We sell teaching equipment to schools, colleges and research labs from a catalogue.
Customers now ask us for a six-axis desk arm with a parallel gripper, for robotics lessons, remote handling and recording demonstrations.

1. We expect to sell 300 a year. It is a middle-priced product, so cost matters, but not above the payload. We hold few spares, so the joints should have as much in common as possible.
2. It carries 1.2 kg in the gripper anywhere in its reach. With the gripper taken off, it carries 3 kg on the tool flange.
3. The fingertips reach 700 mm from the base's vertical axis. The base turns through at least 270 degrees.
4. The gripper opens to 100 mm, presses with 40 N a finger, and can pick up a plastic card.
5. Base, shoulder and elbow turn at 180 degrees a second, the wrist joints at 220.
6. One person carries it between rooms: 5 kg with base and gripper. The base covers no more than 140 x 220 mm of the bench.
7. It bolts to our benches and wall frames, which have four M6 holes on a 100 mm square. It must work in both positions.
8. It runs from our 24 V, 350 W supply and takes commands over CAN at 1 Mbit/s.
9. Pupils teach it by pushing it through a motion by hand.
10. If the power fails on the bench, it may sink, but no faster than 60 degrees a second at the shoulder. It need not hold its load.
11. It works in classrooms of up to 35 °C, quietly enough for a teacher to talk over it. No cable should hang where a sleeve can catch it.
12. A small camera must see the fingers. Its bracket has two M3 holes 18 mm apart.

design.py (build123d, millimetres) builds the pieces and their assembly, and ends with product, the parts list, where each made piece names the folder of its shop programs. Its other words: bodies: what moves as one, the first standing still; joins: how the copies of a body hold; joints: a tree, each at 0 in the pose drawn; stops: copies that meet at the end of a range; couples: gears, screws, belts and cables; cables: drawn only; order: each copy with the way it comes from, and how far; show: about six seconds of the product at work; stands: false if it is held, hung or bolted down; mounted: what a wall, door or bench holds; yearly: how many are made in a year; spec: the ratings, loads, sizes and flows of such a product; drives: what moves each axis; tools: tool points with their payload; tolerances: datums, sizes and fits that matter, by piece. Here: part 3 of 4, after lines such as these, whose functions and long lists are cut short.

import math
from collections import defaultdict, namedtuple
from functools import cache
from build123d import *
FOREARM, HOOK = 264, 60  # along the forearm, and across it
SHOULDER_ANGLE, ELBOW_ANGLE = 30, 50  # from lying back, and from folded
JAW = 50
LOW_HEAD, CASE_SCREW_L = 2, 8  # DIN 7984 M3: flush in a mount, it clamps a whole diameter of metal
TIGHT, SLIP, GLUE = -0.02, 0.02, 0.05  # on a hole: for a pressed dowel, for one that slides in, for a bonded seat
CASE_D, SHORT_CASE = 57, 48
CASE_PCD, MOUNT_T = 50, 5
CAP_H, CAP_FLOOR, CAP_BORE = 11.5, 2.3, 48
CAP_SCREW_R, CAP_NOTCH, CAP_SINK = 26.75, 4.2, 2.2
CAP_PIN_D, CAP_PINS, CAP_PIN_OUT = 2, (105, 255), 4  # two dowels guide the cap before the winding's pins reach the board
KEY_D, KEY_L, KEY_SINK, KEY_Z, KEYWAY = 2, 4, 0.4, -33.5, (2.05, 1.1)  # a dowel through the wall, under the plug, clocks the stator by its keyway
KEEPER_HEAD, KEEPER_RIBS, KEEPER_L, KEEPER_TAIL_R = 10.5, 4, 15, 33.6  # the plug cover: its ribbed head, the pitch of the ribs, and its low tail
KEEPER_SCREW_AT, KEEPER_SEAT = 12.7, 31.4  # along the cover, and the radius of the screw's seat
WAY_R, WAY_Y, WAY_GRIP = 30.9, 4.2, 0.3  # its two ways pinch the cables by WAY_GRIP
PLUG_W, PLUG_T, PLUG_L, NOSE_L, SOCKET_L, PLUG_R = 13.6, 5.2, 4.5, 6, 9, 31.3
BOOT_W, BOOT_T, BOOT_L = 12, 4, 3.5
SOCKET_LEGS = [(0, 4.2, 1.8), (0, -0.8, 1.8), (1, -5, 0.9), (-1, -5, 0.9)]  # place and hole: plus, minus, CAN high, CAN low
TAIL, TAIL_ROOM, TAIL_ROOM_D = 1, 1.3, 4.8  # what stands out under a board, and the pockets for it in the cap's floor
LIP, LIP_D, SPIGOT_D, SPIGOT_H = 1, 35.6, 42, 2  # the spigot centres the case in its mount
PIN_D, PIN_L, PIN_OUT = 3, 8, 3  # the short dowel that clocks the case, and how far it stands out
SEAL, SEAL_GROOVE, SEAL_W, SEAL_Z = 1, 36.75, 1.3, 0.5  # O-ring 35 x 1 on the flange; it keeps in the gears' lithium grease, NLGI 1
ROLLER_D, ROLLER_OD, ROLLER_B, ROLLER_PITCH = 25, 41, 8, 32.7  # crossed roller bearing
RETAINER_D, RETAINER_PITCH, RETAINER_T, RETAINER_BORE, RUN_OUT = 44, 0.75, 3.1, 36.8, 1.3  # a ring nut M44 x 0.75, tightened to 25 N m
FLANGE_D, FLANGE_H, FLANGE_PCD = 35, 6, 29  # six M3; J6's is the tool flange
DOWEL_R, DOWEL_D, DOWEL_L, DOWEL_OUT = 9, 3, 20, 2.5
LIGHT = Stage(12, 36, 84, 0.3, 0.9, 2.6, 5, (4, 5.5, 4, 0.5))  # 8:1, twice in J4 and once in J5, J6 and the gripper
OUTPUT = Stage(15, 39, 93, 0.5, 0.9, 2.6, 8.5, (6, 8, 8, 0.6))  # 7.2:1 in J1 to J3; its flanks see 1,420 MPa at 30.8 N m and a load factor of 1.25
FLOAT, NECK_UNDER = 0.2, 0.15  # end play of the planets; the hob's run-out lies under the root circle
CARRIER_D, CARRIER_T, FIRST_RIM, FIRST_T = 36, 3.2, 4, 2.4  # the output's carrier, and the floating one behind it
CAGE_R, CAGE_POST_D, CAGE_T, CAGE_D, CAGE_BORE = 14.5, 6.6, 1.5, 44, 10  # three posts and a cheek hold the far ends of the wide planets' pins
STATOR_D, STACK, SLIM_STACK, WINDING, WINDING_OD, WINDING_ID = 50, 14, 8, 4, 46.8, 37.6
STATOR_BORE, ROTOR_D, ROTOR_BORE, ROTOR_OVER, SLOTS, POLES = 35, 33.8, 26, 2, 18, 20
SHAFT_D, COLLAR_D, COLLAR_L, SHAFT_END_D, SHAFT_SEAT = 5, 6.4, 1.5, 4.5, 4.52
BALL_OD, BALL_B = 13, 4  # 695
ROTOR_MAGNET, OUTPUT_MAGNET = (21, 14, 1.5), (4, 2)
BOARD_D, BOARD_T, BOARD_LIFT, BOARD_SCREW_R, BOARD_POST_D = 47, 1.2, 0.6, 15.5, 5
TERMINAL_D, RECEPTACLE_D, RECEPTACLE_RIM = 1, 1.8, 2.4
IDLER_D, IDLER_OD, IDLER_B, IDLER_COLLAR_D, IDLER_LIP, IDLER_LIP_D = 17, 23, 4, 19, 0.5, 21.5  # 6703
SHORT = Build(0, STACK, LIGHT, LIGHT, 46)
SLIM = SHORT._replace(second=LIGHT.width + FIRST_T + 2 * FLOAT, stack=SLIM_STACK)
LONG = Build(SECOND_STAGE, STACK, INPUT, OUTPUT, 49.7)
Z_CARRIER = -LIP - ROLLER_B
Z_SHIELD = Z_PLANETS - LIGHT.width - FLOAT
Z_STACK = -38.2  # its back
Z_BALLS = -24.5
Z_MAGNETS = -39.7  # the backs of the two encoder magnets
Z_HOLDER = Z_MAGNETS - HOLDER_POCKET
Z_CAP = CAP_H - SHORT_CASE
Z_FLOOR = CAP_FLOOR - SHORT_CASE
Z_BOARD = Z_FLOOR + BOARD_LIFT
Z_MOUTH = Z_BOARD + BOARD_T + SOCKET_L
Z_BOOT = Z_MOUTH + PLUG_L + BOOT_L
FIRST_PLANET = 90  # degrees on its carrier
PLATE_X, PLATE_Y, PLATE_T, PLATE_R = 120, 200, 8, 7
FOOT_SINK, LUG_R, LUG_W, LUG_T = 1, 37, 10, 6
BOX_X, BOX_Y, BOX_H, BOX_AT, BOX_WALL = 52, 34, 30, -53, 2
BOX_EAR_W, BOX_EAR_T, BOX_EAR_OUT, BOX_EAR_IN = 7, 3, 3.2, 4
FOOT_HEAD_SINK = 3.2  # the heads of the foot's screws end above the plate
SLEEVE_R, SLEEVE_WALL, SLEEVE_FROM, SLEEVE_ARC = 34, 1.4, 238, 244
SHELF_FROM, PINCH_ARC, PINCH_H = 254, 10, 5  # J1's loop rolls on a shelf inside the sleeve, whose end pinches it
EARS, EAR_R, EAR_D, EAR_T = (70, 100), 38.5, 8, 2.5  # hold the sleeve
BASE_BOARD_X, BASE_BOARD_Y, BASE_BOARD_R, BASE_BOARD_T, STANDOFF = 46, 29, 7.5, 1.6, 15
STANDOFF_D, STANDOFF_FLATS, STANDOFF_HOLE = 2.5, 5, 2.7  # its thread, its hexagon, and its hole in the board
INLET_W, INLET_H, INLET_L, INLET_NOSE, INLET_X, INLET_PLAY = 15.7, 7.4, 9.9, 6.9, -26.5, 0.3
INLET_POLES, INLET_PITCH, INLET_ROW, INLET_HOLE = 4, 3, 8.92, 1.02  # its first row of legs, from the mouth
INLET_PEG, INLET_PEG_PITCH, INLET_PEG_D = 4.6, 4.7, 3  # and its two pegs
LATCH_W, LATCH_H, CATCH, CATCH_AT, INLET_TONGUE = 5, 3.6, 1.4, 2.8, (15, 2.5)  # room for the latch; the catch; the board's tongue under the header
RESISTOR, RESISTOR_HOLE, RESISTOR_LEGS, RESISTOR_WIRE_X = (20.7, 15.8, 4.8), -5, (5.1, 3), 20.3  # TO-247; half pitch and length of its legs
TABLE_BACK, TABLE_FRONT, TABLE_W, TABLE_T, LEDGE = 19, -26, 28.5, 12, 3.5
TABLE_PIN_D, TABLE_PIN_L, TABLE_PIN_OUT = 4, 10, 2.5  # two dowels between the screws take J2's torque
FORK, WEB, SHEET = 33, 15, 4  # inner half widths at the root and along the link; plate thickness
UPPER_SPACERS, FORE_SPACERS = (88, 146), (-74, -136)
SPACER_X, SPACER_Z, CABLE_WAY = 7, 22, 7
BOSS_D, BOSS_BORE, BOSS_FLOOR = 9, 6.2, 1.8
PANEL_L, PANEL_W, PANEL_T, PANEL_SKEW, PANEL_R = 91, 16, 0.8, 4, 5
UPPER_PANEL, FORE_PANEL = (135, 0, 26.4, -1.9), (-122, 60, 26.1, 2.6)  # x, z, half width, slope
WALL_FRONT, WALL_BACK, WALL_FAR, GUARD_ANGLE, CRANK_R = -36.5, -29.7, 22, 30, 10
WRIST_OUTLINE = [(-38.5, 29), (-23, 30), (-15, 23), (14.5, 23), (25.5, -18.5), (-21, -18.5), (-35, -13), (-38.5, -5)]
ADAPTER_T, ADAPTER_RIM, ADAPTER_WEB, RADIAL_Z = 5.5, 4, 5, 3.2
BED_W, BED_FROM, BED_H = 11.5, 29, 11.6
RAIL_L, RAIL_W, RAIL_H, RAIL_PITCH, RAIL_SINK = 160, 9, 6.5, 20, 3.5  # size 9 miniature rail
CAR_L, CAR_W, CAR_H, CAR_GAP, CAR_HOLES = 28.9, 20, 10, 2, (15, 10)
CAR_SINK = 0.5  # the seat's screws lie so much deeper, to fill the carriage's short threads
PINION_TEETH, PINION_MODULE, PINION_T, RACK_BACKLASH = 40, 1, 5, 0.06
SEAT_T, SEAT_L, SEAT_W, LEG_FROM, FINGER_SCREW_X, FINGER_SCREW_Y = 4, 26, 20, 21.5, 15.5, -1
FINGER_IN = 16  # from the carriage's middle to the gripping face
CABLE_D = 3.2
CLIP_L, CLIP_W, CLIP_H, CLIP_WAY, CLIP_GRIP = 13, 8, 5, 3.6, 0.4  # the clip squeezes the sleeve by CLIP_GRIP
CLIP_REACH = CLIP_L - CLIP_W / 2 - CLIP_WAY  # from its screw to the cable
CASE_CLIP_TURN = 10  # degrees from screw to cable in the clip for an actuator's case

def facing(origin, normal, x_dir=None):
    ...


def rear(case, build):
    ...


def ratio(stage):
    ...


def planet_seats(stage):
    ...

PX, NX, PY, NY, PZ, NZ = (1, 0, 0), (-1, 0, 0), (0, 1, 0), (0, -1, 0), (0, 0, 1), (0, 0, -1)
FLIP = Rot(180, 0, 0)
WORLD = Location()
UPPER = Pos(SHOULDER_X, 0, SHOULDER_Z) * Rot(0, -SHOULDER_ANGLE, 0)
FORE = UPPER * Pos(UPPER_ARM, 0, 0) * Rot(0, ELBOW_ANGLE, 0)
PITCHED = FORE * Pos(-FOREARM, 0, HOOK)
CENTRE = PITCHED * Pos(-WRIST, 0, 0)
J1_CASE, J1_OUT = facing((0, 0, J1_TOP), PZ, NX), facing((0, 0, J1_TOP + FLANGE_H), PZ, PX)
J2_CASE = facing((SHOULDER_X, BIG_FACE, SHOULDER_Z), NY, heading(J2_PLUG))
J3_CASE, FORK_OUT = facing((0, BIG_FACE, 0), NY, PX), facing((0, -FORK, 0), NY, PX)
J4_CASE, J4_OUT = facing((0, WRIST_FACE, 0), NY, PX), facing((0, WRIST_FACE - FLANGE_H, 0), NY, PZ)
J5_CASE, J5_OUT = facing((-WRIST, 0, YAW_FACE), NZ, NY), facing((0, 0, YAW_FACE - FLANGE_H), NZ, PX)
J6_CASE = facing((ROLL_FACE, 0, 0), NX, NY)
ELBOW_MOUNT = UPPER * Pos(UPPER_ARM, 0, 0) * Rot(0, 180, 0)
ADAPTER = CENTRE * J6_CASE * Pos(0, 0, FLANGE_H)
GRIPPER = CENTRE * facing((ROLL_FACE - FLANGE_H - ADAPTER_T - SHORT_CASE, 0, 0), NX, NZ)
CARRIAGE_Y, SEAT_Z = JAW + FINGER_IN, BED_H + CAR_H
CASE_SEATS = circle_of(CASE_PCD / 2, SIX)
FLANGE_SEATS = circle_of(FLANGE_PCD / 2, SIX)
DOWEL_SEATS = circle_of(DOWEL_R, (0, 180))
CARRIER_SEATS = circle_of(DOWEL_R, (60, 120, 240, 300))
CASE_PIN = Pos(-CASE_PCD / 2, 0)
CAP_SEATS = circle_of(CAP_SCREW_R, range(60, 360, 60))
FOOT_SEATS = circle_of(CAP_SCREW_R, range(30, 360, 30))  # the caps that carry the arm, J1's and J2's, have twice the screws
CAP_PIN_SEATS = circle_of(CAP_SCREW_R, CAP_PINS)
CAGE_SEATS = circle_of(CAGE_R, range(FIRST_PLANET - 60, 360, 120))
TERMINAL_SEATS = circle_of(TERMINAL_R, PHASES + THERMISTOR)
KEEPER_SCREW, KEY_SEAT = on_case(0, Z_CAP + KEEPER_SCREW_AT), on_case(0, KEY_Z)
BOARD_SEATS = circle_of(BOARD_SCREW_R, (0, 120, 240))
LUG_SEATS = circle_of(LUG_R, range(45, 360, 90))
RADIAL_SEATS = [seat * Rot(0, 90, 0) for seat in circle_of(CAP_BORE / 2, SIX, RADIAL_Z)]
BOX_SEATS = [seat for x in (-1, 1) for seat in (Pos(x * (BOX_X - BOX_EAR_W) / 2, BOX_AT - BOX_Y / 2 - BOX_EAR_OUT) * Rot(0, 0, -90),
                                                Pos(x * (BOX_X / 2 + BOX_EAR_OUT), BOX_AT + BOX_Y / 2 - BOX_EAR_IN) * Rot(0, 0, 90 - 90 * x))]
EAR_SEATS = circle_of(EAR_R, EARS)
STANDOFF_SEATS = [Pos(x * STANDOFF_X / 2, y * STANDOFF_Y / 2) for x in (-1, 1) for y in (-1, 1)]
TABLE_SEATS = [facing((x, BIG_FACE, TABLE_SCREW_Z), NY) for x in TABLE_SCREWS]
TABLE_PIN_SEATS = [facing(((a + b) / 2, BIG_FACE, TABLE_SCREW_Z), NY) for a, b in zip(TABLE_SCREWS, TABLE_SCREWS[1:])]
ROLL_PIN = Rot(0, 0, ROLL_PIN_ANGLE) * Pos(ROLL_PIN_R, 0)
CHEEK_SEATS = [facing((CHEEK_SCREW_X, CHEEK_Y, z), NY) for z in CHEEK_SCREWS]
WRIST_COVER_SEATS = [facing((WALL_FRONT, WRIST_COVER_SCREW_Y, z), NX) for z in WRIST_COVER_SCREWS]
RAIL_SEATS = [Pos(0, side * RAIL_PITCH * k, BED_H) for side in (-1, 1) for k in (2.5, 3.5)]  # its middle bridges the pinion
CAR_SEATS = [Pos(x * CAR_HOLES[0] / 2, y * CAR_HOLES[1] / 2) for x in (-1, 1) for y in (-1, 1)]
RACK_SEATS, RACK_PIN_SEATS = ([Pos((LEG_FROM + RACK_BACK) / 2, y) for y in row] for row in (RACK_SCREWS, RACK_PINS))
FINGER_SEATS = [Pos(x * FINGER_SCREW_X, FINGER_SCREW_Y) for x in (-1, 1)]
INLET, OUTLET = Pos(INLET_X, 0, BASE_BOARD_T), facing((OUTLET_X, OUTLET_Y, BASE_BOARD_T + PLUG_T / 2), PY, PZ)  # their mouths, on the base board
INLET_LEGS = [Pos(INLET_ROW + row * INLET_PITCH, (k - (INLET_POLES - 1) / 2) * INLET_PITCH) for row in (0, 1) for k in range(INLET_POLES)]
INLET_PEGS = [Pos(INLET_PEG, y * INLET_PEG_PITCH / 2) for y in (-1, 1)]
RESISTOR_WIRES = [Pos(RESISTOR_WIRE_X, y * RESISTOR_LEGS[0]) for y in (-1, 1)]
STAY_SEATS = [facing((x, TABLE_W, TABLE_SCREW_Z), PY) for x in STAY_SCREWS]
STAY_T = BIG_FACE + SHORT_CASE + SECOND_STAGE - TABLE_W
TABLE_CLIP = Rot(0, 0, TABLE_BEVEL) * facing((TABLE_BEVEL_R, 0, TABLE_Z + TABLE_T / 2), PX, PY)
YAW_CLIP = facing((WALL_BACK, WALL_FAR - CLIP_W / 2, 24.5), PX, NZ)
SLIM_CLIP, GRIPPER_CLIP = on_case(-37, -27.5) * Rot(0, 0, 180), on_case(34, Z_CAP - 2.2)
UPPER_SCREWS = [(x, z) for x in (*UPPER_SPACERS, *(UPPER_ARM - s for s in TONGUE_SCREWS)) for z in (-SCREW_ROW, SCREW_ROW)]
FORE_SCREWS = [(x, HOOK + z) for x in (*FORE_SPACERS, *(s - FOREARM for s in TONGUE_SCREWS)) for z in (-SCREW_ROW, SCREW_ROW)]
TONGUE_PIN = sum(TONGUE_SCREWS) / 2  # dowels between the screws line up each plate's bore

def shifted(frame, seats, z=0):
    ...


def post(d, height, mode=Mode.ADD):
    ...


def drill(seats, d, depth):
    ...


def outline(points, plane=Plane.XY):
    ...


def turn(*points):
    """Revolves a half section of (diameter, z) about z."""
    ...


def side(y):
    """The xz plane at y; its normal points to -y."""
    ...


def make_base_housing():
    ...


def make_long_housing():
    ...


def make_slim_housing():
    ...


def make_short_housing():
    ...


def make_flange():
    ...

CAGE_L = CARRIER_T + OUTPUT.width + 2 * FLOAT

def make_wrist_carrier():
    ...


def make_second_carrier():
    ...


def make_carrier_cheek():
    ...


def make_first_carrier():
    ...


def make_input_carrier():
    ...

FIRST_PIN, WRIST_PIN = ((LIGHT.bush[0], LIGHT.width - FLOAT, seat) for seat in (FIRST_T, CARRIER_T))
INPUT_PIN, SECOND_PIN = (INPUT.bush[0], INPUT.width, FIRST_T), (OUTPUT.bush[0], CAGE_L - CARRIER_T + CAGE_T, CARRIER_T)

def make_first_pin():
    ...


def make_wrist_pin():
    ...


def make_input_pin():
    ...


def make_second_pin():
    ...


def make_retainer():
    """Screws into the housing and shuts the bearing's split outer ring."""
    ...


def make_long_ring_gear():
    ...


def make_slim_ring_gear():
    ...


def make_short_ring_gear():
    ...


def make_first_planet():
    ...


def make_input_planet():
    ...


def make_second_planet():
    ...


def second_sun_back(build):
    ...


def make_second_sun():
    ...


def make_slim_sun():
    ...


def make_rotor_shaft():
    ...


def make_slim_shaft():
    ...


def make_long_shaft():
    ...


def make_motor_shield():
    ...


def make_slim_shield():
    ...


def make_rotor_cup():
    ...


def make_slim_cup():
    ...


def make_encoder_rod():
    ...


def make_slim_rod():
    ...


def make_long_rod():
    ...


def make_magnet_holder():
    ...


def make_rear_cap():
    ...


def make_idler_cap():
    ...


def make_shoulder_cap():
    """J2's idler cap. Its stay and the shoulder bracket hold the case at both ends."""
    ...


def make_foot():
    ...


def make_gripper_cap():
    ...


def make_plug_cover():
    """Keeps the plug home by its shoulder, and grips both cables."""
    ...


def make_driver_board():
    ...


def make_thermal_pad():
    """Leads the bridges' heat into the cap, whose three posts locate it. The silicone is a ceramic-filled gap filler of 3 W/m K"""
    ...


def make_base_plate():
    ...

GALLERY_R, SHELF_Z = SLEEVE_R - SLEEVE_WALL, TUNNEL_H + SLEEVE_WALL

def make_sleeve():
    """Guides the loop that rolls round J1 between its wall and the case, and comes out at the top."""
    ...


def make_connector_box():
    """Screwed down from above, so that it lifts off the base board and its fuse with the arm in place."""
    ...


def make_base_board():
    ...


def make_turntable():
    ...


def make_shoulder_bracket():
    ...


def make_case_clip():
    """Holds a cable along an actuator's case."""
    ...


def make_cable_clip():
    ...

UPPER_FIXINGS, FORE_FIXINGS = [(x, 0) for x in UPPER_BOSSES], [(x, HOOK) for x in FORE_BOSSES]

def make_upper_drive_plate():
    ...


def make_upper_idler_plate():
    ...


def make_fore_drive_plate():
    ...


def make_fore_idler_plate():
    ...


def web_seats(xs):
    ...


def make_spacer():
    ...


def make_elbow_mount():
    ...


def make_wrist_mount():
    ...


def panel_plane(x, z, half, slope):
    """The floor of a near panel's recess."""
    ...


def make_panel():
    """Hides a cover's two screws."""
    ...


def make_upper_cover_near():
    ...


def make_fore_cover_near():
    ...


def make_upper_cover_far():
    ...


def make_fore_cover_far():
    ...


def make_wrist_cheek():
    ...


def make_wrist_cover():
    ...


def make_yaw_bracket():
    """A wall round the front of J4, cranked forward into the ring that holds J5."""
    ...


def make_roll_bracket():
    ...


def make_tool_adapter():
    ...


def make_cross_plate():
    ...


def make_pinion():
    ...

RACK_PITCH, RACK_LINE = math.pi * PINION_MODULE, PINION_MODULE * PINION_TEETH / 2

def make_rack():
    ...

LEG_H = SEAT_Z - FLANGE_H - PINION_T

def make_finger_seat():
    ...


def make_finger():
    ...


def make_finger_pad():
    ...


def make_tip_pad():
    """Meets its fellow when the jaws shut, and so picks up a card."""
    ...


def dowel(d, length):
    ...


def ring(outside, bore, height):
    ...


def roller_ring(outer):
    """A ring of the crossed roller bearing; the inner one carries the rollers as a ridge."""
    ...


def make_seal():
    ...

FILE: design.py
def stator(stack):
    with BuildPart() as part:
        post(STATOR_D, stack)
        post(STATOR_BORE, stack, Mode.SUBTRACT)
        with PolarLocations(STATOR_BORE / 2, SLOTS):
            Box(2.4, 1.2, 2 * stack, mode=Mode.SUBTRACT)
        with Locations((STATOR_D / 2, 0)):
            Box(2 * KEYWAY[1], KEYWAY[0], 2 * stack, mode=Mode.SUBTRACT)
    return part.part


def windings(stack):
    """Ordered with five pins potted in from the keyway, in place of leads: three phases and the thermistor that lies in the coils."""
    tip = Z_BOARD - TAIL + 0.5 - Z_STACK
    with BuildPart() as part:
        for foot, top in ((0, -WINDING), (stack, stack + WINDING)):
            knee = foot + 0.7 * (top - foot)
            turn((WINDING_ID, foot), (WINDING_OD, foot), (WINDING_OD, knee), (WINDING_OD - 2.4, top), (WINDING_ID + 2.4, top), (WINDING_ID, knee))
            with Locations((0, 0, top)), PolarLocations((WINDING_OD + WINDING_ID) / 4, SLOTS, 180 / SLOTS):
                Box(7, 0.8, 1.5 * WINDING, mode=Mode.SUBTRACT)
        with Locations(*shifted(WORLD, TERMINAL_SEATS, tip)):
            post(TERMINAL_D, -tip - 1)
    return part.part


def magnet_rotor(stack):
    length = stack + 2 * ROTOR_OVER
    with BuildPart() as part:
        with Locations((0, 0, stack / 2)):
            Cylinder(ROTOR_D / 2, length)
            Cylinder(ROTOR_BORE / 2, length, mode=Mode.SUBTRACT)
            with PolarLocations(ROTOR_D / 2, POLES):
                Box(0.55 * (ROTOR_D - ROTOR_BORE), 0.5, length, mode=Mode.SUBTRACT)
    return part.part


def make_receptacle():
    end, rim = -BOARD_T - TAIL, 0.4
    with BuildPart() as part:
        turn((0, end), (RECEPTACLE_D, end), (RECEPTACLE_D, 0), (RECEPTACLE_RIM, 0), (RECEPTACLE_RIM, rim), (TERMINAL_D + 2 * rim, rim), (TERMINAL_D, 0), (TERMINAL_D, end + 0.2), (0, end + 0.2))
    return part.part


def keyed(wall):
    """The section of the bus connector, so far inside its outline; two cut corners key it."""
    x, y, key, edge = PLUG_T / 2 - wall, PLUG_W / 2 - wall, 1.5 - wall / 2, 0.8 - wall / 2
    half = [(x - edge, -y), (x, edge - y), (x, y - key), (x - key, y)]
    return outline(half + [(-u, v) for u, v in half[::-1]])


def socket(legs, board):
    with BuildPart() as part:
        extrude(keyed(0), SOCKET_L, NZ)
        extrude(keyed(0.6), NOSE_L, NZ, mode=Mode.SUBTRACT)
        for x, y, d in SOCKET_LEGS:
            with Locations(legs * Pos(x, y) * FLIP):
                post(d - 0.2, board + TAIL)
    return part.part


def make_plug():
    with BuildPart() as part:
        extrude(keyed(0), PLUG_L, PZ)
        extrude(keyed(0.6 + SLIP), NOSE_L - 0.2, NZ)
        with Locations((0, 0, PLUG_L)):
            Box(BOOT_T, BOOT_W, BOOT_L, align=(Align.CENTER, Align.CENTER, Align.MIN))
    return part.part


def make_inlet():
    """Its mouth faces -x; the plug's latch drops behind the catch on top."""
    with BuildPart() as part:
        Box(INLET_L, INLET_W, INLET_H, align=(Align.MIN, Align.CENTER, Align.MIN))
        with BuildSketch(Plane.YZ):
            with Locations((0, INLET_H / 2)), GridLocations(INLET_PITCH, INLET_PITCH, INLET_POLES, 2):
                Rectangle(INLET_PITCH - 0.4, INLET_PITCH - 0.4)
        extrude(amount=INLET_NOSE, mode=Mode.SUBTRACT)
        extrude(outline([(0.4, INLET_H), (CATCH_AT, INLET_H), (CATCH_AT, INLET_H + CATCH)], Plane.XZ), CATCH / 2, both=True)
        with Locations(*(peg * FLIP for peg in INLET_PEGS)):
            post(INLET_PEG_D - 0.05, BASE_BOARD_T + TAIL)
        with Locations(*(leg * Pos(0, 0, INLET_H * 0.7) for leg in INLET_LEGS)):
            Box(0.64, 0.64, INLET_H * 0.7 + BASE_BOARD_T + TAIL, align=(Align.CENTER, Align.CENTER, Align.MAX))
            Box(INLET_PITCH, 0.64, 0.64, align=(Align.MAX, Align.CENTER, Align.MAX))
    return part.part


def make_resistor():
    (length, width, height), (pitch, reach) = RESISTOR, RESISTOR_LEGS
    with BuildPart() as part:
        Box(length, width, height, align=(Align.CENTER, Align.CENTER, Align.MIN))
        drill([Pos(RESISTOR_HOLE, 0, height)], 3.6, height)
        with Locations(*((length / 2, y, height / 2) for y in (-pitch, pitch))):
            Box(2 * reach, 1.4, 0.8)
    return part.part


def make_standoff():
    with BuildPart() as part:
        with BuildSketch():
            RegularPolygon(STANDOFF_FLATS / 2, 6, major_radius=False)
        extrude(amount=STANDOFF)
        turn((0, 0), (STANDOFF_D, 0), (STANDOFF_D, -6), (0, -6))
        drill([Pos(0, 0, STANDOFF)], STANDOFF_D, 7)
    return part.part


def make_insert():
    with BuildPart() as part:
        turn((3, 0), (4, 0), (4, -6), (3, -6))
    return part.part


def rail_section(play):
    w, n, h = RAIL_W / 2 + play, RAIL_W / 2 - 0.8 + play, RAIL_H
    half = [(w, -play), (w, 0.45 * h), (n, 0.58 * h), (n, 0.68 * h), (w, 0.8 * h), (w, h + play)]
    return outline(half + [(-x, z) for x, z in half[::-1]], Plane.XZ)


def make_rail():
    with BuildPart() as part:
        extrude(rail_section(0), RAIL_L / 2, both=True)
        with Locations((0, 0, RAIL_H)), GridLocations(1, RAIL_PITCH, 1, RAIL_L // RAIL_PITCH):
            CounterBoreHole(1.75, 3, RAIL_SINK)
    return part.part


def make_carriage():
    with BuildPart() as part:
        with Locations((0, 0, CAR_GAP)):
            Box(CAR_W, CAR_L - 10, CAR_H - CAR_GAP, align=(Align.CENTER, Align.CENTER, Align.MIN))
            Box(CAR_W - 0.6, CAR_L, CAR_H - CAR_GAP - 0.4, align=(Align.CENTER, Align.CENTER, Align.MIN))
        extrude(rail_section(0.1), CAR_L, both=True, mode=Mode.SUBTRACT)
        drill(shifted(WORLD, CAR_SEATS, CAR_H), 3, 3)
    return part.part


# ---------------------------------------------------------------- where each copy lies, and how it gets there
at, bodies = defaultdict(list), defaultdict(list)
joins, joints, couples, drives, cables, order = [], [], [], [], [], []


def put(piece, body, *places):
    first = len(at[piece])
    at[piece] += places
    names = [f"{piece}-{k + 1}" for k in range(first, len(at[piece]))]
    bodies[body] += names
    return names


def toward(frame, way=PZ):
    return [round(v, 5) for v in (frame * Pos(way)).position - frame.position]


def point(frame, *spot):
    return [round(v, 3) for v in (frame * Pos(*spot)).position]


def step(names, frame, way=PZ, travel=70):
    return {"put": names, "from": toward(frame, way), "travel": travel}


def screws(size, body, seats, z=0):
    names = put(size, body, *shifted(WORLD, seats, z))
    return step(names, seats[0], PZ, 25)


def group(name, first, *steps):
    return {"group": name, "steps": [{"put": first}, *steps]}


def join(how, names, others):
    joins.extend([a, b, how] for a in names for b in others)


def hinge(name, on, moves, frame, axis, **more):
    joints.append({"name": name, "type": "hinge", "on": on, "moves": moves, "at": point(frame, 0, 0, 0), "axis": axis, **more})


def dowelled(size, body, holder, seats, out=PIN_OUT):
    """Dowels pressed into a piece, which stand so far out of their seats."""
    pins = put(f"Dowel {size[0]}x{size[1]}", body, *shifted(WORLD, seats, out - size[1]))
    join("press", pins, holder)
    return step(pins, seats[0], PZ, size[1] + 2)


def planet_stage(name, frame, angle, body, joint, axis, stage, kind, holder, ring_name):
    """Three pins in a carrier that stands at the angle, and three planets in mesh with the ring."""
    (pin_name, (_, journal, seat_l), gear), (bore, _, long, _) = kind, stage.bush
    pins, planets, steps, middle, spin = [], [], [], -seat_l - FLOAT - stage.width / 2, -stage.ring / stage.planet
    for k, seat in enumerate(planet_seats(stage)):
        place, where = frame * Rot(0, 0, angle) * seat, angle + FIRST_PLANET + 120 * k
        pins += put(pin_name, body, place * Pos(0, 0, -journal - seat_l))
        planets += put(gear, f"{name} {k + 1}", place * Pos(0, 0, middle - stage.width / 2) * Rot(0, 0, where * spin))
        liner = put(f"Planet bush {bore}x{long}", f"{name} {k + 1}", place * Pos(0, 0, middle - long / 2))
        join("press", liner, planets[-1:])
        order.append(group(f"{name} {k + 1}", planets[-1:], step(liner, frame, PZ, 12)))
        steps.append(step([f"@{name} {k + 1}"], frame, NZ, 15))
        hinge(f"{name} {k + 1}", body, f"{name} {k + 1}", place * Pos(0, 0, middle), axis)
        couples.append({"follows": f"{name} {k + 1}", "drive": joint, "ratio": spin, "between": [planets[-1], ring_name], "planet": True})
    join("press", pins, holder)
    return planets, step(pins, frame, NZ, 15), steps


def sun_angle(stage, carrier_angle):
    """A planet with an even count turns a tooth to the sun, one with an odd count a gap."""
    return 180 / stage.sun * (stage.planet % 2 == 0) + (carrier_angle + FIRST_PLANET) * ratio(stage)


# The pieces of a stage: carrier, pin, the pin's sizes, planet. First the floating stages, then those at the output.
FLOATING = {SLIM: ("First carrier", "First planet pin", FIRST_PIN, "First planet"), LONG: ("Input carrier", "Input planet pin", INPUT_PIN, "Input planet")}
LAST = {LIGHT: ("Wrist carrier", "Wrist planet pin", WRIST_PIN, "First planet"), OUTPUT: ("Second carrier", "Second planet pin", SECOND_PIN, "Second planet")}
# Each build's pieces: housing, ring gear, second sun, encoder rod, and shaft, shield, cup, rotor, stator and windings.
MOTOR_PIECES = ("Rotor shaft", "Motor shield", "Rotor cup", "Motor rotor", "Motor stator", "Motor windings")
PIECES = {
    SHORT: ("Short housing", "Short ring gear", None, "Encoder rod", MOTOR_PIECES),
    SLIM: ("Slim housing", "Slim ring gear", "Slim sun", "Slim encoder rod", tuple(f"Slim {piece.lower()}" for piece in MOTOR_PIECES)),
    LONG: ("Long housing", "Long ring gear", "Second sun", "Long encoder rod", ("Long rotor shaft", *MOTOR_PIECES[1:])),
}
# Rated and peak N m, at 90% efficiency. Short: 0.42 x 8, and at its peak what 14 A gives. Long: 0.42 x 81.6, and its driver cuts the peak to what the links bear.
# Slim: 0.25 x 64 would be 14, and its driver holds it to what the wrist carrier bears.
TORQUES = {SHORT: (3, 6.3), SLIM: (6, 10), LONG: (30.8, 36)}
EASED = (24, 36)  # J3's driver holds it to this; J1, which carries the arm when the base is on a wall, has J2's setting


def gearbox(name, fixed, moving, case, angle, axis, build, shell):
    """Seal, output bearing, ring gear, flange and planetary stages. Gives the steps, the flange, the first stage's planets, and the joint and angle of their carrier."""
    turned, (_, ring_piece, sun_piece, *_) = case * Rot(0, 0, angle), PIECES[build]
    rings = [put(f"Output bearing {which} ring", body, case * Pos(0, 0, Z_CARRIER))[0] for which, body in (("outer", fixed), ("inner", moving))]
    gear, flange = put(ring_piece, fixed, case * Pos(0, 0, Z_SHIELD - build.second)), put("Output flange", moving, turned)
    carrier, *kind = LAST[build.last]
    holder = put(carrier, moving, turned * Pos(0, 0, Z_CARRIER))
    join("press", gear, shell)
    planets, pins, loose = planet_stage(f"{name} output planet", case * Pos(0, 0, Z_CARRIER), angle, moving, name, axis, build.last, kind, holder, gear[0])
    if build == LONG:
        cheek = turned * Pos(0, 0, Z_CARRIER - CAGE_L - CAGE_T)
        loose += [step(put("Carrier cheek", moving, cheek), case, NZ, 10), screws("Countersunk screw M2.5x6", moving, [cheek * seat * FLIP for seat in CAGE_SEATS])]
    order.append(group(f"{name} output carrier", holder, pins))
    order.append(group(f"{name} flange", flange, dowelled((DOWEL_D, DOWEL_L), moving, flange, shifted(turned, DOWEL_SEATS, FLANGE_H), DOWEL_OUT)))
    steps = [dowelled((PIN_D, PIN_L), fixed, shell, [case * CASE_PIN]), step(put("Output seal", fixed, case * Pos(0, 0, SEAL_Z)), case, PZ, 10),
             step(rings, case, NZ), step(put("Bearing retainer", fixed, case * Pos(0, 0, Z_CARRIER - RETAINER_T)), case, NZ), step(gear, case, NZ), step([f"@{name} flange"], case),
             step([f"@{name} output carrier"], case, NZ), screws("Cap screw M3x12", moving, shifted(turned, CARRIER_SEATS)), *({**each, "travel": 70} for each in loose)]
    if not build.second:
        return steps, flange, planets, name, angle
    angle, body, face = sun_angle(build.last, angle), f"{name} carrier", case * Pos(0, 0, second_sun_back(build) + FIRST_T)
    place, (carrier, *kind) = face * Rot(0, 0, angle), FLOATING[build]
    holder, sun = put(carrier, body, place), put(sun_piece, body, place * Pos(0, 0, -FIRST_T))
    join("glue", sun, holder)  # the spline is set with retaining compound
    hinge(body, fixed, body, place, axis)
    couples.append({"follows": body, "drive": name, "ratio": ratio(build.last), "between": [sun[0], planets[0]], "planet": True})
    planets, pins, loose = planet_stage(f"{name} planet", face, angle, body, body, axis, build.first, kind, holder, gear[0])
    order.append(group(body, holder, pins, step(sun, case, PZ, 15)))
    return [*steps, step([f"@{body}"], case, NZ), *({**each, "travel": 70} for each in loose)], flange, planets, body, angle


def actuator(name, fixed, moving, case, out, cap, span, speed, sense=1, build=SHORT, limit=None):
    """One joint's gears, motor, encoders and driver, built aside from the front bearing back to the cap."""
    motor, axis, rotor, footed = rear(case, build), toward(case, (0, 0, sense)), f"{name} rotor", cap in ("Foot", "Shoulder cap")
    housing_piece, _, _, rod_piece, motor_pieces = PIECES[build]
    own = toward(case.inverse() * out, PX)
    hinge(name, fixed, moving, case * Pos(0, 0, -LIP - ROLLER_B / 2), axis, range=span)
    shell = put("Base housing" if footed else housing_piece, fixed, case)
    steps, flange, planets, joint, angle = gearbox(name, fixed, moving, case, math.degrees(math.atan2(own[1], own[0])), axis, build, shell)

    spun, stack = motor * Rot(0, 0, sun_angle(build.first, angle)), Pos(0, 0, Z_STACK)
    places = ((rotor, spun), (fixed, motor), (rotor, spun), (rotor, spun * stack), (fixed, motor * stack), (fixed, motor * stack))
    shaft, shield, cup, magnets, core, coils = (put(piece, *place) for piece, place in zip(motor_pieces, places))
    balls = [put("Rotor bearing outer ring", fixed, place) + put("Rotor bearing inner ring", rotor, place) for place in (motor * Pos(0, 0, Z_BALLS - k * BALL_B) for k in (1, 2))]
    reader = put("Rotor encoder magnet", rotor, spun * Pos(0, 0, Z_MAGNETS - ROTOR_MAGNET[2]))
    rod, holder = put(rod_piece, moving, motor * Pos(0, 0, Z_MAGNETS)), put("Magnet holder", moving, motor * Pos(0, 0, Z_HOLDER))
    pointer = put("Output encoder magnet", moving, motor * Pos(0, 0, Z_MAGNETS - OUTPUT_MAGNET[1]))
    hinge(rotor, fixed, rotor, motor * Pos(0, 0, Z_BALLS - BALL_B), axis)
    couples.append({"follows": rotor, "drive": joint, "ratio": ratio(build.first), "between": [shaft[0], planets[0]], "planet": True})
    join("glue", [pair[0] for pair in balls], shield)  # retaining compound
    join("press", [pair[1] for pair in balls] + cup, shaft)  # the inner rings sit on k5, drawn size on size
    join("glue", magnets + reader, cup)
    join("glue", core + shield, shell)
    join("glue", pointer + rod, holder)
    join("glue", rod, flange)
    order.extend([group(f"{name} magnets", cup, step(magnets, case, PZ, 25), step(reader, case, NZ, 10)),
                  group(f"{name} spindle", shaft, *(step(pair, case, NZ, 20) for pair in balls)),  # pressed on by their inner rings, with the shaft standing on its sun
                  group(rotor, shield, step([f"@{name} spindle"], case, NZ, 30), step([f"@{name} magnets"], case, NZ, 25)),
                  group(f"{name} pointer", holder, step(pointer, case, NZ, 10), step(rod, case, PZ, 10))])
    steps += [step([f"@{rotor}"], case, NZ), dowelled((KEY_D, KEY_L), fixed, shell, [motor * KEY_SEAT], -KEY_SINK), step(core + coils, case, NZ), step([f"@{name} pointer"], case, NZ),
              dowelled((CAP_PIN_D, PIN_L), fixed, shell, [motor * Pos(0, 0, Z_CAP) * seat * FLIP for seat in CAP_PIN_SEATS], CAP_PIN_OUT)]

    lid, pad, board = put(cap, fixed, motor), put("Thermal pad", fixed, motor * Pos(0, 0, Z_FLOOR)), put("Driver board", fixed, motor * Pos(0, 0, Z_BOARD))
    contacts = put("Bus socket", fixed, motor * Pos(PLUG_R, 0, Z_MOUTH)) + put("Pin receptacle", fixed, *shifted(motor, TERMINAL_SEATS, Z_BOARD + BOARD_T))
    join("solder", contacts, board)
    order.extend([group(f"{name} board", board, step(contacts, case, PZ, 10)),
                  group(f"{name} cap", lid, step(pad, case, PZ, 20), step([f"@{name} board"], case, PZ, 20), screws("Cap screw M2x4", fixed, shifted(motor, BOARD_SEATS, Z_BOARD + BOARD_T)))])
    seats, sink = FOOT_SEATS if footed else CAP_SEATS, FOOT_HEAD_SINK if cap == "Foot" else CAP_SINK
    steps += [step([f"@{name} cap"], case, NZ, 20), screws("Cap screw M2x14", fixed, [motor * Pos(0, 0, sink - SHORT_CASE) * seat * FLIP for seat in seats])]
    order.append(group(name, shell, *steps))
    rated, peak = limit or TORQUES[build]
    drives.append({"joint": name, "by": [core[0], magnets[0]], "rated": rated, "peak": peak, "speed": speed, "brake": False})
    return [f"@{name}"]


def plugged(body, case, build=SHORT):
    """The loom's plug, and its cover."""
    motor = rear(case, build)
    pieces = put("Bus plug", body, motor * Pos(PLUG_R, 0, Z_MOUTH)), put("Plug cover", body, motor)
    way = [toward(case, move) for move in ((0, 0, Z_BOOT - Z_CAP + 0.4), (2, 0, 0), (0, 30, 0))]
    return [*({"put": piece, "path": way} for piece in pieces), screws("Cap screw M2x6", body, [motor * KEEPER_SCREW], KEEPER_SEAT - CASE_D / 2)]


def on_mount(body, case):
    return screws("Low cap screw M3x8", body, shifted(case, CASE_SEATS, MOUNT_T - LOW_HEAD))


def mounted(name, mount, unit, body, case, *more):
    """A mount with its actuator screwed in from the front."""
    order.append(group(name, mount, step(unit, case, NZ, 20), on_mount(body, case), *more))
    return [f"@{name}"]


def motor_head(name, piece, unit, body, frame, case):
    """The elbow's or the wrist's mount with its actuator, and the dowels in both sides of its tongue."""
    mount, seats = put(piece, body, frame), shifted(frame, web_seats([TONGUE_PIN]))
    order.append(group(f"{name} mount", mount, *(dowelled((PIN_D, PIN_L), body, mount, pair) for pair in (seats[:2], seats[2:]))))
    return mounted(name, [f"@{name} mount"], unit, body, frame * case)


def on_flange(body, out, thick, size="Countersunk screw M3x10"):
    return screws(size, body, shifted(out, FLANGE_SEATS, thick))


def clip(body, seat):
    return [step(put("Cable clip", body, seat), seat, PZ, 15), screws("Button screw M3x8", body, [seat], CLIP_H - 2)]


def case_clip(body, seat):
    return [step(put("Case clip", body, seat), seat, PZ, 10), screws("Cap screw M2x6", body, [seat], KEEPER_SEAT - CASE_D / 2)]


def spacer_clips(frame, spacers, level):
    return [frame * Pos(x, 0, level + SPACER_Z / 2) * Rot(0, 0, -90) for x in spacers]


def link(name, body, frame, holes, spacers, level, mount, plugs):
    """Drive plate on the flange, the next motor's mount and the spacers, then the idler plate."""
    seats = [[frame * facing((x, hand * (WEB + SHEET), z), (0, hand, 0)) for x, z in holes] for hand in (-1, 1)]
    far = put(f"{name} idler plate", body, frame)
    place = frame * facing((0, FORK - IDLER_LIP, 0), PY)
    rings = put("Idler bearing outer ring", body, place) + put("Idler bearing inner ring", "shoulder" if body == "upper arm" else "upper arm", place)
    join("glue", rings[:1], far)  # retaining compound
    order.extend([
        step(put(f"{name} drive plate", body, frame), frame, NY, 30), on_flange(body, frame * FORK_OUT, SHEET),
        step(mount, frame, PY, 100), screws("Countersunk screw M3x10", body, seats[0][4:]), *plugs,
        step(put("Spacer", body, *(frame * Pos(x, 0, level) for x in spacers)), frame, PY), screws("Countersunk screw M3x10", body, seats[0][:4]),
        group(f"{name} idler", far, step(rings, frame, NY, 10)), step([f"@{name} idler"], frame, PY, 30), screws("Countersunk screw M3x10", body, seats[1])])
    for seat in spacer_clips(frame, spacers, level):
        order.extend(clip(body, seat))


def covers(name, body, frame, bosses, panel):
    for hand, which in ((-1, "near"), (1, "far")):
        shell, way = put(f"{name} cover {which}", body, frame), (0, hand, 0)
        plane = panel_plane(*panel)
        if hand > 0:
            plane = Plane(Vector(plane.origin.X, -plane.origin.Y, plane.origin.Z), (plane.x_dir.X, -plane.x_dir.Y, 0), (plane.z_dir.X, -plane.z_dir.Y, 0))
        label = put("Panel", body, frame * Location(plane) * (Pos(0, 0, PANEL_T) * FLIP if hand > 0 else WORLD))
        join("glue", label, shell)  # an adhesive film, peeled off to reach the screws
        order.extend([step(shell, frame, way, 50), screws("Button screw M3x6", body, [frame * facing((x, hand * (WEB + SHEET + BOSS_FLOOR), z), way) for x, z in bosses]), step(label, frame, way, 10)])


# Base
ON_PLATE, BASE_BOARD, UNDER_BOARD = Pos(0, 0, PLATE_T), Pos(0, BOX_AT, PLATE_T + STANDOFF), Pos(0, BOX_AT, PLATE_T)
J3_MOUNTED, J4_MOUNTED, J5_MOUNTED, J6_MOUNTED = ELBOW_MOUNT * J3_CASE, PITCHED * J4_CASE, PITCHED * J5_CASE, CENTRE * J6_CASE
order.append({"put": put("Base plate", "base", WORLD)})
unit = actuator("J1", "base", "shoulder", J1_CASE, J1_OUT, "Foot", [-150, 150], 180, build=LONG)
base_board, sockets = put("Base board", "base", BASE_BOARD), put("Inlet header", "base", BASE_BOARD * INLET) + put("Angled socket", "base", BASE_BOARD * OUTLET)
join("solder", sockets, base_board)
order += [
    step(unit, WORLD), screws("Cap screw M4x12", "base", shifted(ON_PLATE, LUG_SEATS, LUG_T)), *plugged("base", J1_CASE, LONG),
    step(put("Brake resistor", "base", UNDER_BOARD), WORLD), screws("Cap screw M3x10", "base", [UNDER_BOARD * Pos(RESISTOR_HOLE, 0)], RESISTOR[2]),
    step(put("Standoff", "base", *shifted(UNDER_BOARD, STANDOFF_SEATS)), WORLD),
    group("inlet", base_board, step(sockets, WORLD, PZ, 10)), step(["@inlet"], WORLD), screws("Button screw M2.5x8", "base", shifted(BASE_BOARD, STANDOFF_SEATS, BASE_BOARD_T)),
    step(put("Bus plug", "base", BASE_BOARD * OUTLET), WORLD, PY, 8), step(put("Sleeve", "base", ON_PLATE), WORLD, PZ, 80), screws("Button screw M3x8", "base", shifted(ON_PLATE, EAR_SEATS, EAR_T)),
    step(put("Connector box", "base", ON_PLATE), WORLD, PZ, BOX_H + 2), screws("Cap screw M3x10", "base", shifted(ON_PLATE, BOX_SEATS, BOX_EAR_T))]

# Shoulder
table = put("Turntable", "shoulder", WORLD)
order += [group("turntable", table, dowelled((TABLE_PIN_D, TABLE_PIN_L), "shoulder", table, TABLE_PIN_SEATS, TABLE_PIN_OUT)),
          step(["@turntable"], WORLD), on_flange("shoulder", J1_OUT, TABLE_T - MOUNT_T, "Countersunk screw M3x12"), *clip("shoulder", TABLE_CLIP)]
unit = actuator("J2", "shoulder", "upper arm", J2_CASE, UPPER * FORK_OUT, "Shoulder cap", [-SHOULDER_ANGLE, 190 - SHOULDER_ANGLE], 180, build=LONG)
order += [{"put": put("Shoulder bracket", "shoulder", WORLD), "path": [[0, -TABLE_PIN_OUT - 1, 0], [0, 0, 70]]}, screws("Button screw M4x12", "shoulder", TABLE_SEATS, MOUNT_T),
          group("J2 plugged", unit, *plugged("shoulder", J2_CASE, LONG)), step(["@J2 plugged"], J2_CASE, NZ),
          on_mount("shoulder", J2_CASE), screws("Cap screw M4x10", "shoulder", STAY_SEATS, STAY_T)]

# Upper arm and forearm
unit = actuator("J3", "upper arm", "forearm", J3_MOUNTED, FORE * FORK_OUT, "Idler cap", [27 - ELBOW_ANGLE, 180 - ELBOW_ANGLE], 180, -1, LONG, EASED)
link("Upper arm", "upper arm", UPPER, UPPER_SCREWS, UPPER_SPACERS, 0, motor_head("elbow", "Elbow mount", unit, "upper arm", ELBOW_MOUNT, J3_CASE), plugged("upper arm", J3_MOUNTED, LONG))
unit = actuator("J4", "forearm", "wrist", J4_MOUNTED, PITCHED * J4_OUT, "Rear cap", [-90, 90], 220, -1, SLIM)
link("Forearm", "forearm", FORE, FORE_SCREWS, FORE_SPACERS, HOOK, motor_head("wrist", "Wrist mount", unit, "forearm", PITCHED, J4_CASE), plugged("forearm", J4_MOUNTED, SLIM))

# Wrist
order += [*case_clip("forearm", J4_MOUNTED * SLIM_CLIP), step(put("Wrist cheek", "wrist", PITCHED), PITCHED, NY, 20), on_flange("wrist", PITCHED * J4_OUT, SHEET)]
unit = actuator("J5", "wrist", "roll", J5_MOUNTED, CENTRE * J5_OUT, "Rear cap", [-90, 90], 220, -1)
unit = mounted("yaw", put("Yaw bracket", "wrist", PITCHED), unit, "wrist", J5_MOUNTED, *clip("wrist", PITCHED * YAW_CLIP))
order += [step(unit, PITCHED, NX), screws("Countersunk screw M3x10", "wrist", shifted(PITCHED, CHEEK_SEATS, SHEET)), *plugged("wrist", J5_MOUNTED),
          step(put("Wrist cover", "wrist", PITCHED), PITCHED, NY, 20), screws("Button screw M2.5x8", "wrist", shifted(PITCHED, WRIST_COVER_SEATS, WALL_FRONT - WRIST_OUTLINE[0][0]))]
order += [step(put("Roll bracket", "roll", CENTRE), CENTRE, NZ), on_flange("roll", CENTRE * J5_OUT, MOUNT_T)]
unit = actuator("J6", "roll", "hand", J6_MOUNTED, ADAPTER, "Rear cap", [-150, 150], 220)
adapter = put("Tool adapter", "hand", ADAPTER)
order += [{"put": unit, "path": [toward(CENTRE, (9, 0, 0)), toward(CENTRE, (0, 0, -80))]}, on_mount("roll", J6_MOUNTED), *plugged("roll", J6_MOUNTED),
          group("adapter", adapter, dowelled((PIN_D, PIN_L), "hand", adapter, [ADAPTER * ROLL_PIN * FLIP])), step(["@adapter"], ADAPTER, PZ, 20), on_flange("hand", ADAPTER, ADAPTER_WEB)]

# Gripper
PINION = GRIPPER * Pos(0, 0, FLANGE_H)
PINION_TURN = math.degrees(JAW / RACK_LINE)
unit = actuator("grip", "hand", "pinion", GRIPPER, PINION, "Gripper cap", [0, PINION_TURN], 220, limit=(1.6, 2))  # its driver holds it to 40 N a finger, 50 at most
unit = mounted("palm", put("Cross plate", "hand", GRIPPER), unit, "hand", GRIPPER)
pinion, rail = put("Pinion", "pinion", PINION), put("Rail", "hand", GRIPPER * Pos(0, 0, BED_H))
hands = [(name, GRIPPER * Rot(0, 0, angle) * Pos(0, -CARRIAGE_Y, 0)) for name, angle in (("far finger", 0), ("near finger", 180))]
cars = [put("Carriage", name, frame * Pos(0, 0, BED_H))[0] for name, frame in hands]

order += [step(unit, GRIPPER, PZ, 30), *(screws("Countersunk screw M2.5x10", "hand", [ADAPTER * Rot(0, 0, 90) * seat], (CASE_D - CAP_BORE) / 2) for seat in RADIAL_SEATS),
          *plugged("hand", GRIPPER), *case_clip("hand", GRIPPER * GRIPPER_CLIP), step(pinion, GRIPPER), on_flange("pinion", PINION, PINION_T), step(rail + cars, GRIPPER)]
order.append({**screws("Cap screw M3x10", "hand", shifted(GRIPPER, RAIL_SEATS, RAIL_H - RAIL_SINK)), "aside": {car: toward(frame, (0, JAW, 0)) for (_, frame), car in zip(hands, cars)}})
for (name, frame), car in zip(hands, cars):
    top, leg = frame * Pos(0, 0, SEAT_Z + SEAT_T), frame * Pos(0, 0, SEAT_Z - LEG_H)
    slide, rack, finger = put("Finger seat", name, frame * Pos(0, 0, SEAT_Z)), put("Rack", name, frame * Pos(0, 0, FLANGE_H)), put("Finger", name, top)
    pads = [put(piece, name, top * Location(side(FINGER_IN)))[0] for piece in ("Finger pad", "Tip pad")]
    inserts = put("Insert M3", name, *(top * seat * FLIP for seat in FINGER_SEATS))
    join("glue", pads, finger)
    join("press", inserts, finger)  # knurled, and sunk in hot
    order += [group(f"{name} seat", slide, dowelled((PIN_D, PIN_L), name, slide, [leg * seat * FLIP for seat in RACK_PIN_SEATS]), step(rack, frame, NZ, 10), screws("Cap screw M3x18", name, shifted(top, RACK_SEATS))),
              step([f"@{name} seat"], frame), screws("Countersunk screw M3x6", name, shifted(top, CAR_SEATS, -CAR_SINK)),
              group(name, finger, step(inserts, frame, NZ, 10), step(pads, frame, PY, 10)), step([f"@{name}"], frame),
              screws("Cap screw M3x10", name, [top * Pos(0, 0, -SEAT_T) * seat * FLIP for seat in FINGER_SEATS])]
    joints.append({"name": name, "type": "slide", "on": "hand", "moves": name, "at": point(frame, 0, 0, SEAT_Z), "axis": toward(frame, PY), "range": [0, JAW]})
    couples.append({"follows": name, "drive": "grip", "ratio": JAW / PINION_TURN, "between": [rack[0], pinion[0]]})

covers("Upper arm", "upper arm", UPPER, UPPER_FIXINGS, UPPER_PANEL)
covers("Forearm", "forearm", FORE, FORE_FIXINGS, FORE_PANEL)


# ---------------------------------------------------------------- harness
# Supply: 24 V, 15 A from an outside unit; in at the base board's latching header, on three poles each for plus and minus (5 A a pole), through a 15 A fuse.
#   Its latching stop button first has the drives stop the arm, and its contactor cuts the 24 V a second later.
# Braking: above 26.3 V the base board switches 6.8 ohms (100 W), screwed to the base plate, across the bus by two wires.
# Bus: a 24 V pair (0.75 mm2, ETFE; 14.6 A at the controller's cap of 350 W) and a twisted CAN pair in one braided sleeve, as one loom of seven runs and eight plugs:
#   base board, J1, J2, J3, J4, J5, J6, gripper. 120 ohms end the bus on the base board and under the boot of the gripper's plug
# Each of the seven driver boards makes its own 3.3 V (0.6 A), feeds its motor through three pins (6.6 A, 14 A peak; J4 3.4 A),
#   reads the winding's thermistor through two more, and carries the rotor's and the output's encoder and a thermistor of its own.
# On 24 V J1 to J3 should reach 183 degrees a second at all of their rated torque (180 is 2,450 rpm at the motor).
# There are no brakes and no fans, and the arm is parked folded on J2's stop. Without the supply, the back-driven motors feed
#   their drivers, which short the windings: the arm sinks against them, at an estimated 45 to 50 degrees a second.
CLOSE = CASE_D / 2 + 2  # a cable that lies on an actuator
LANES = (PLATE_T + SHELF_Z + CABLE_D / 2, 59)  # J1's loop: on the sleeve's shelf, and under its rim
PINCH = Rot(0, 0, SLEEVE_FROM + SLEEVE_ARC - PINCH_ARC / 2) * Pos((CASE_D + CABLE_D - CLIP_GRIP) / 2, 0, LANES[0])


def along(body, frame, *spots):
    """Points of a cable, each (x, y, z) or (x, y, z, direction)."""
    return [[body, point(frame, x, y, z), *(toward(frame, Vector(way).normalized()) for way in ways)] for x, y, z, *ways in spots]


def around(body, frame, *spots):
    """Points of a cable about the frame's z, each (radius, angle, z)."""
    return [[body, point(frame * Rot(0, 0, angle), radius, 0, z)] for radius, angle, z in spots]


def wave(body, frame, *spots):
    """Points of a cable that lies on an actuator, each (angle, z, heading from the way round it)."""
    return [[body, point(frame * Rot(0, 0, angle), CLOSE, 0, z), toward(frame * Rot(0, 0, angle) * Rot(way, 0, 0), PY)] for angle, z, way in spots]


def plug_end(body, case, seat, way, build=SHORT):
    """From a plug's boot through a way in its cover; seat is -1 or 1, way is 1 for the cable that leaves."""
    return [[body, point(rear(case, build), WAY_R, seat * WAY_Y, z), toward(case, (0, 0, way))] for z in (Z_BOOT, Z_CAP + KEEPER_L)[::way]]


def clipped(body, seats, way, reach=CLIP_REACH):
    return [[body, point(seat, reach, way * end * CLIP_W / 2, CABLE_D / 2), toward(seat, (0, way, 0))] for seat in seats for end in (-1, 1)]


def case_clipped(body, seat):
    return clipped(body, [seat * Pos(0, 0, -CASE_D / 2) * Rot(0, CASE_CLIP_TURN, 0) * Pos(0, 0, CASE_D / 2)], 1, 0)


def harness(*runs):
    """A point that has no direction takes that of the arc through it and its neighbours."""
    spots = [spot for run in runs for spot in run]
    for before, spot, after in zip(spots, spots[1:], spots[2:]):
        back, on = Vector(spot[1]) - Vector(before[1]), Vector(after[1]) - Vector(spot[1])
        spot += [toward(WORLD, (back / back.dot(back) + on / on.dot(on)).normalized())] * (len(spot) < 3)
    cables.append({"d": CABLE_D, "finish": "black rubber", "through": spots})


# Each loop is at least 3% longer than its joint needs at the end of its range
harness(along("base", BASE_BOARD * OUTLET, *((0, 0, PLUG_L + BOOT_L + z, PZ) for z in (0, 3))), wave("base", WORLD, (256, 28, 170), (232, 36, 125), (208, 44, 180)), plug_end("base", J1_CASE, 1, -1, LONG))
# J1's loop rolls between case and sleeve, from the sleeve's pinch to the turntable's clip
harness(plug_end("base", J1_CASE, -1, 1, LONG), wave("base", WORLD, (152, 44, 180), (135, 40, 228)), along("base", PINCH, (0, 0, 0, NY)),
        wave("base", WORLD, *((angle, LANES[0], 180) for angle in (70, 20, -25)), (-46.5, sum(LANES) / 2, 90)),
        wave("shoulder", WORLD, *((angle, LANES[1], 0) for angle in (-25, 10, 51))), clipped("shoulder", [TABLE_CLIP], 1),
        along("shoulder", WORLD, (15, 20, 87, (1, -2, 0)), (20, 5.5, 87, NY), (9.5, -5, 87, NX)), plug_end("shoulder", J2_CASE, -1, -1, LONG))
harness(plug_end("shoulder", J2_CASE, 1, 1, LONG), around("shoulder", J2_CASE, (31, 19, -20)),
        along("upper arm", UPPER, (34, -18.5, -8), (38, -19, 11), (42, 2, 20), (46, 22, 10), (49.5, 18, -12), (56.5, -2, -15), (62.5, -13.5, -3), (70.5, -10.5, 10)), clipped("upper arm", spacer_clips(UPPER, UPPER_SPACERS, 0), 1),
        along("upper arm", UPPER, (198, -2, 0.5), (222.5, -5, -1.5, (1, 0, -0.2))), plug_end("upper arm", J3_MOUNTED, 1, -1, LONG))
harness(plug_end("upper arm", J3_MOUNTED, -1, 1, LONG), wave("upper arm", J3_MOUNTED, (-28, -22, 180), (-50, -24, 195)),
        along("forearm", FORE, (-24, 13, 23), (-20.5, 15, 38), (-19, 3.5, 49.5), (-28.5, -14.5, 44), (-42.5, -13.5, 35), (-50.5, 2.5, 36), (-47, 12.5, 48), (-45, 7, 62), (-54.5, -3.5, 69.5)), clipped("forearm", spacer_clips(FORE, FORE_SPACERS, HOOK), -1),
        along("forearm", PITCHED, (66, 0.5, 0), (41.5, -9, 1, (-1, 0, 0.3))), plug_end("forearm", J4_MOUNTED, 1, -1, SLIM))
# J4's loop stands behind its rear cap, between two clips, where the yaw bracket never comes
harness(plug_end("forearm", J4_MOUNTED, -1, 1, SLIM), wave("forearm", J4_MOUNTED, (-26.5, -13.2, 180)), case_clipped("forearm", J4_MOUNTED * SLIM_CLIP),
        along("forearm", PITCHED, (20.5, 28, -22), (-3, 50, -2), (-26, 33, 17)), clipped("wrist", [PITCHED * YAW_CLIP], -1),
        along("wrist", PITCHED, (-28, 1, 26), (-33.5, -11, 42.5)), wave("wrist", J5_MOUNTED, (-25, -10, -20)), plug_end("wrist", J5_MOUNTED, -1, -1))
harness(plug_end("wrist", J5_MOUNTED, 1, 1), around("wrist", J5_MOUNTED, (33, 18, -9)), along("roll", CENTRE, (-29, -26.5, 36.5), (-34, -27, 17), (-24, -30.5, 3.5)), plug_end("roll", J6_MOUNTED, 1, -1))
harness(plug_end("roll", J6_MOUNTED, -1, 1), wave("roll", J6_MOUNTED, (-28, -11, 180), (-94, -20, 180), (-117, -7, 90)), wave("hand", J6_MOUNTED, (-92, 7, 0)), along("hand", GRIPPER * GRIPPER_CLIP, (-5, -14, 2.2, PX)),
        case_clipped("hand", GRIPPER * GRIPPER_CLIP), wave("hand", GRIPPER, (48, -21.5, 90), (28, -11, 180)), plug_end("hand", GRIPPER, 1, -1))
for hole in RESISTOR_WIRES:
    x, y, _ = hole.position
    leg = ["base", point(UNDER_BOARD, RESISTOR[0] / 2 + RESISTOR_LEGS[1], y, RESISTOR[2] / 2), list(PX)]
    cables.append({"d": 1.4, "finish": "white plastic", "through": [leg, *(["base", point(UNDER_BOARD, x, y, z), list(PZ)] for z in (STANDOFF / 2, STANDOFF))]})


def copies(piece, shape):
    return [place * shape for place in at[piece]]


if __name__ == "__main__":
    assembly = Compound(children=[
        *copies("Base plate", make_base_plate()),  # Base plate
        *copies("Sleeve", make_sleeve()),  # Sleeve
        *copies("Connector box", make_connector_box()),  # Connector box
        *copies("Base board", make_base_board()),  # Base board
        *copies("Foot", make_foot()),  # Foot
        *copies("Base housing", make_base_housing()),  # Base housing
        *copies("Long housing", make_long_housing()),  # Long housing
        *copies("Slim housing", make_slim_housing()),  # Slim housing
        *copies("Short housing", make_short_housing()),  # Short housing
        *copies("Rear cap", make_rear_cap()),  # Rear cap
        *copies("Idler cap", make_idler_cap()),  # Idler cap
        *copies("Shoulder cap", make_shoulder_cap()),  # Shoulder cap
        *copies("Gripper cap", make_gripper_cap()),  # Gripper cap
        *copies("Plug cover", make_plug_cover()),  # Plug cover
        *copies("Output flange", make_flange()),  # Output flange
        *copies("Bearing retainer", make_retainer()),  # Bearing retainer
        *copies("Long ring gear", make_long_ring_gear()),  # Long ring gear
        *copies("Slim ring gear", make_slim_ring_gear()),  # Slim ring gear
        *copies("Short ring gear", make_short_ring_gear()),  # Short ring gear
        *copies("Wrist carrier", make_wrist_carrier()),  # Wrist carrier
        *copies("First carrier", make_first_carrier()),  # First carrier
        *copies("Input carrier", make_input_carrier()),  # Input carrier
        *copies("Second carrier", make_second_carrier()),  # Second carrier
        *copies("Carrier cheek", make_carrier_cheek()),  # Carrier cheek
        *copies("First planet", make_first_planet()),  # First planet
        *copies("Input planet", make_input_planet()),  # Input planet
        *copies("Second planet", make_second_planet()),  # Second planet
        *copies("First planet pin", make_first_pin()),  # First planet pin
        *copies("Wrist planet pin", make_wrist_pin()),  # Wrist planet pin
        *copies("Input planet pin", make_input_pin()),  # Input planet pin
        *copies("Second planet pin", make_second_pin()),  # Second planet pin
        *copies("Second sun", make_second_sun()),  # Second sun
        *copies("Slim sun", make_slim_sun()),  # Slim sun
        *copies("Rotor shaft", make_rotor_shaft()),  # Rotor shaft
        *copies("Slim rotor shaft", make_slim_shaft()),  # Slim rotor shaft
        *copies("Long rotor shaft", make_long_shaft()),  # Long rotor shaft
        *copies("Motor shield", make_motor_shield()),  # Motor shield
        *copies("Slim motor shield", make_slim_shield()),  # Slim motor shield
        *copies("Rotor cup", make_rotor_cup()),  # Rotor cup
        *copies("Slim rotor cup", make_slim_cup()),  # Slim rotor cup
        *copies("Encoder rod", make_encoder_rod()),  # Encoder rod
        *copies("Slim encoder rod", make_slim_rod()),  # Slim encoder rod
        *copies("Long encoder rod", make_long_rod()),  # Long encoder rod
        *copies("Magnet holder", make_magnet_holder()),  # Magnet holder
        *copies("Driver board", make_driver_board()),  # Driver board
        *copies("Thermal pad", make_thermal_pad()),  # Thermal pad
        *copies("Turntable", make_turntable()),  # Turntable
        *copies("Shoulder bracket", make_shoulder_bracket()),  # Shoulder bracket
        *copies("Cable clip", make_cable_clip()),  # Cable clip
        *copies("Case clip", make_case_clip()),  # Case clip
        *copies("Upper arm drive plate", make_upper_drive_plate()),  # Upper arm drive plate
        *copies("Upper arm idler plate", make_upper_idler_plate()),  # Upper arm idler plate
        *copies("Forearm drive plate", make_fore_drive_plate()),  # Forearm drive plate
        *copies("Forearm idler plate", make_fore_idler_plate()),  # Forearm idler plate
        *copies("Spacer", make_spacer()),  # Spacer
        *copies("Elbow mount", make_elbow_mount()),  # Elbow mount
        *copies("Wrist mount", make_wrist_mount()),  # Wrist mount
        *copies("Upper arm cover near", make_upper_cover_near()),  # Upper arm cover near
        *copies("Upper arm cover far", make_upper_cover_far()),  # Upper arm cover far
        *copies("Forearm cover near", make_fore_cover_near()),  # Forearm cover near
        *copies("Forearm cover far", make_fore_cover_far()),  # Forearm cover far
        *copies("Panel", make_panel()),  # Panel
        *copies("Wrist cheek", make_wrist_cheek()),  # Wrist cheek
        *copies("Wrist cover", make_wrist_cover()),  # Wrist cover
        *copies("Yaw bracket", make_yaw_bracket()),  # Yaw bracket
        *copies("Roll bracket", make_roll_bracket()),  # Roll bracket
        *copies("Tool adapter", make_tool_adapter()),  # Tool adapter
        *copies("Cross plate", make_cross_plate()),  # Cross plate
        *copies("Pinion", make_pinion()),  # Pinion
        *copies("Rack", make_rack()),  # Rack
        *copies("Finger seat", make_finger_seat()),  # Finger seat
        *copies("Finger", make_finger()),  # Finger
        *copies("Finger pad", make_finger_pad()),  # Finger pad
        *copies("Tip pad", make_tip_pad()),  # Tip pad
        *copies("Motor stator", stator(STACK)),  # Motor stator
        *copies("Motor windings", windings(STACK)),  # Motor windings
        *copies("Motor rotor", magnet_rotor(STACK)),  # Motor rotor
        *copies("Slim motor stator", stator(SLIM_STACK)),  # Slim motor stator
        *copies("Slim motor windings", windings(SLIM_STACK)),  # Slim motor windings
        *copies("Slim motor rotor", magnet_rotor(SLIM_STACK)),  # Slim motor rotor
        *copies("Output seal", make_seal()),  # Output seal
        *copies("Output bearing outer ring", roller_ring(outer=True)),  # Output bearing outer ring
        *copies("Output bearing inner ring", roller_ring(outer=False)),  # Output bearing inner ring
        *copies("Rotor bearing outer ring", ring(BALL_OD, 7.8, BALL_B)),  # Rotor bearing outer ring
        *copies("Rotor bearing inner ring", ring(7.6, SHAFT_D, BALL_B)),  # Rotor bearing inner ring
        *copies("Idler bearing outer ring", ring(IDLER_OD, 19.4, IDLER_B)),  # Idler bearing outer ring
        *copies("Idler bearing inner ring", ring(19.2, IDLER_D, IDLER_B)),  # Idler bearing inner ring
        *copies("Rotor encoder magnet", ring(*ROTOR_MAGNET)),  # Rotor encoder magnet
        *copies("Output encoder magnet", dowel(*OUTPUT_MAGNET)),  # Output encoder magnet
        *copies("Dowel 2x4", dowel(KEY_D, KEY_L)),  # Dowel 2x4
        *copies("Dowel 2x8", dowel(CAP_PIN_D, PIN_L)),  # Dowel 2x8
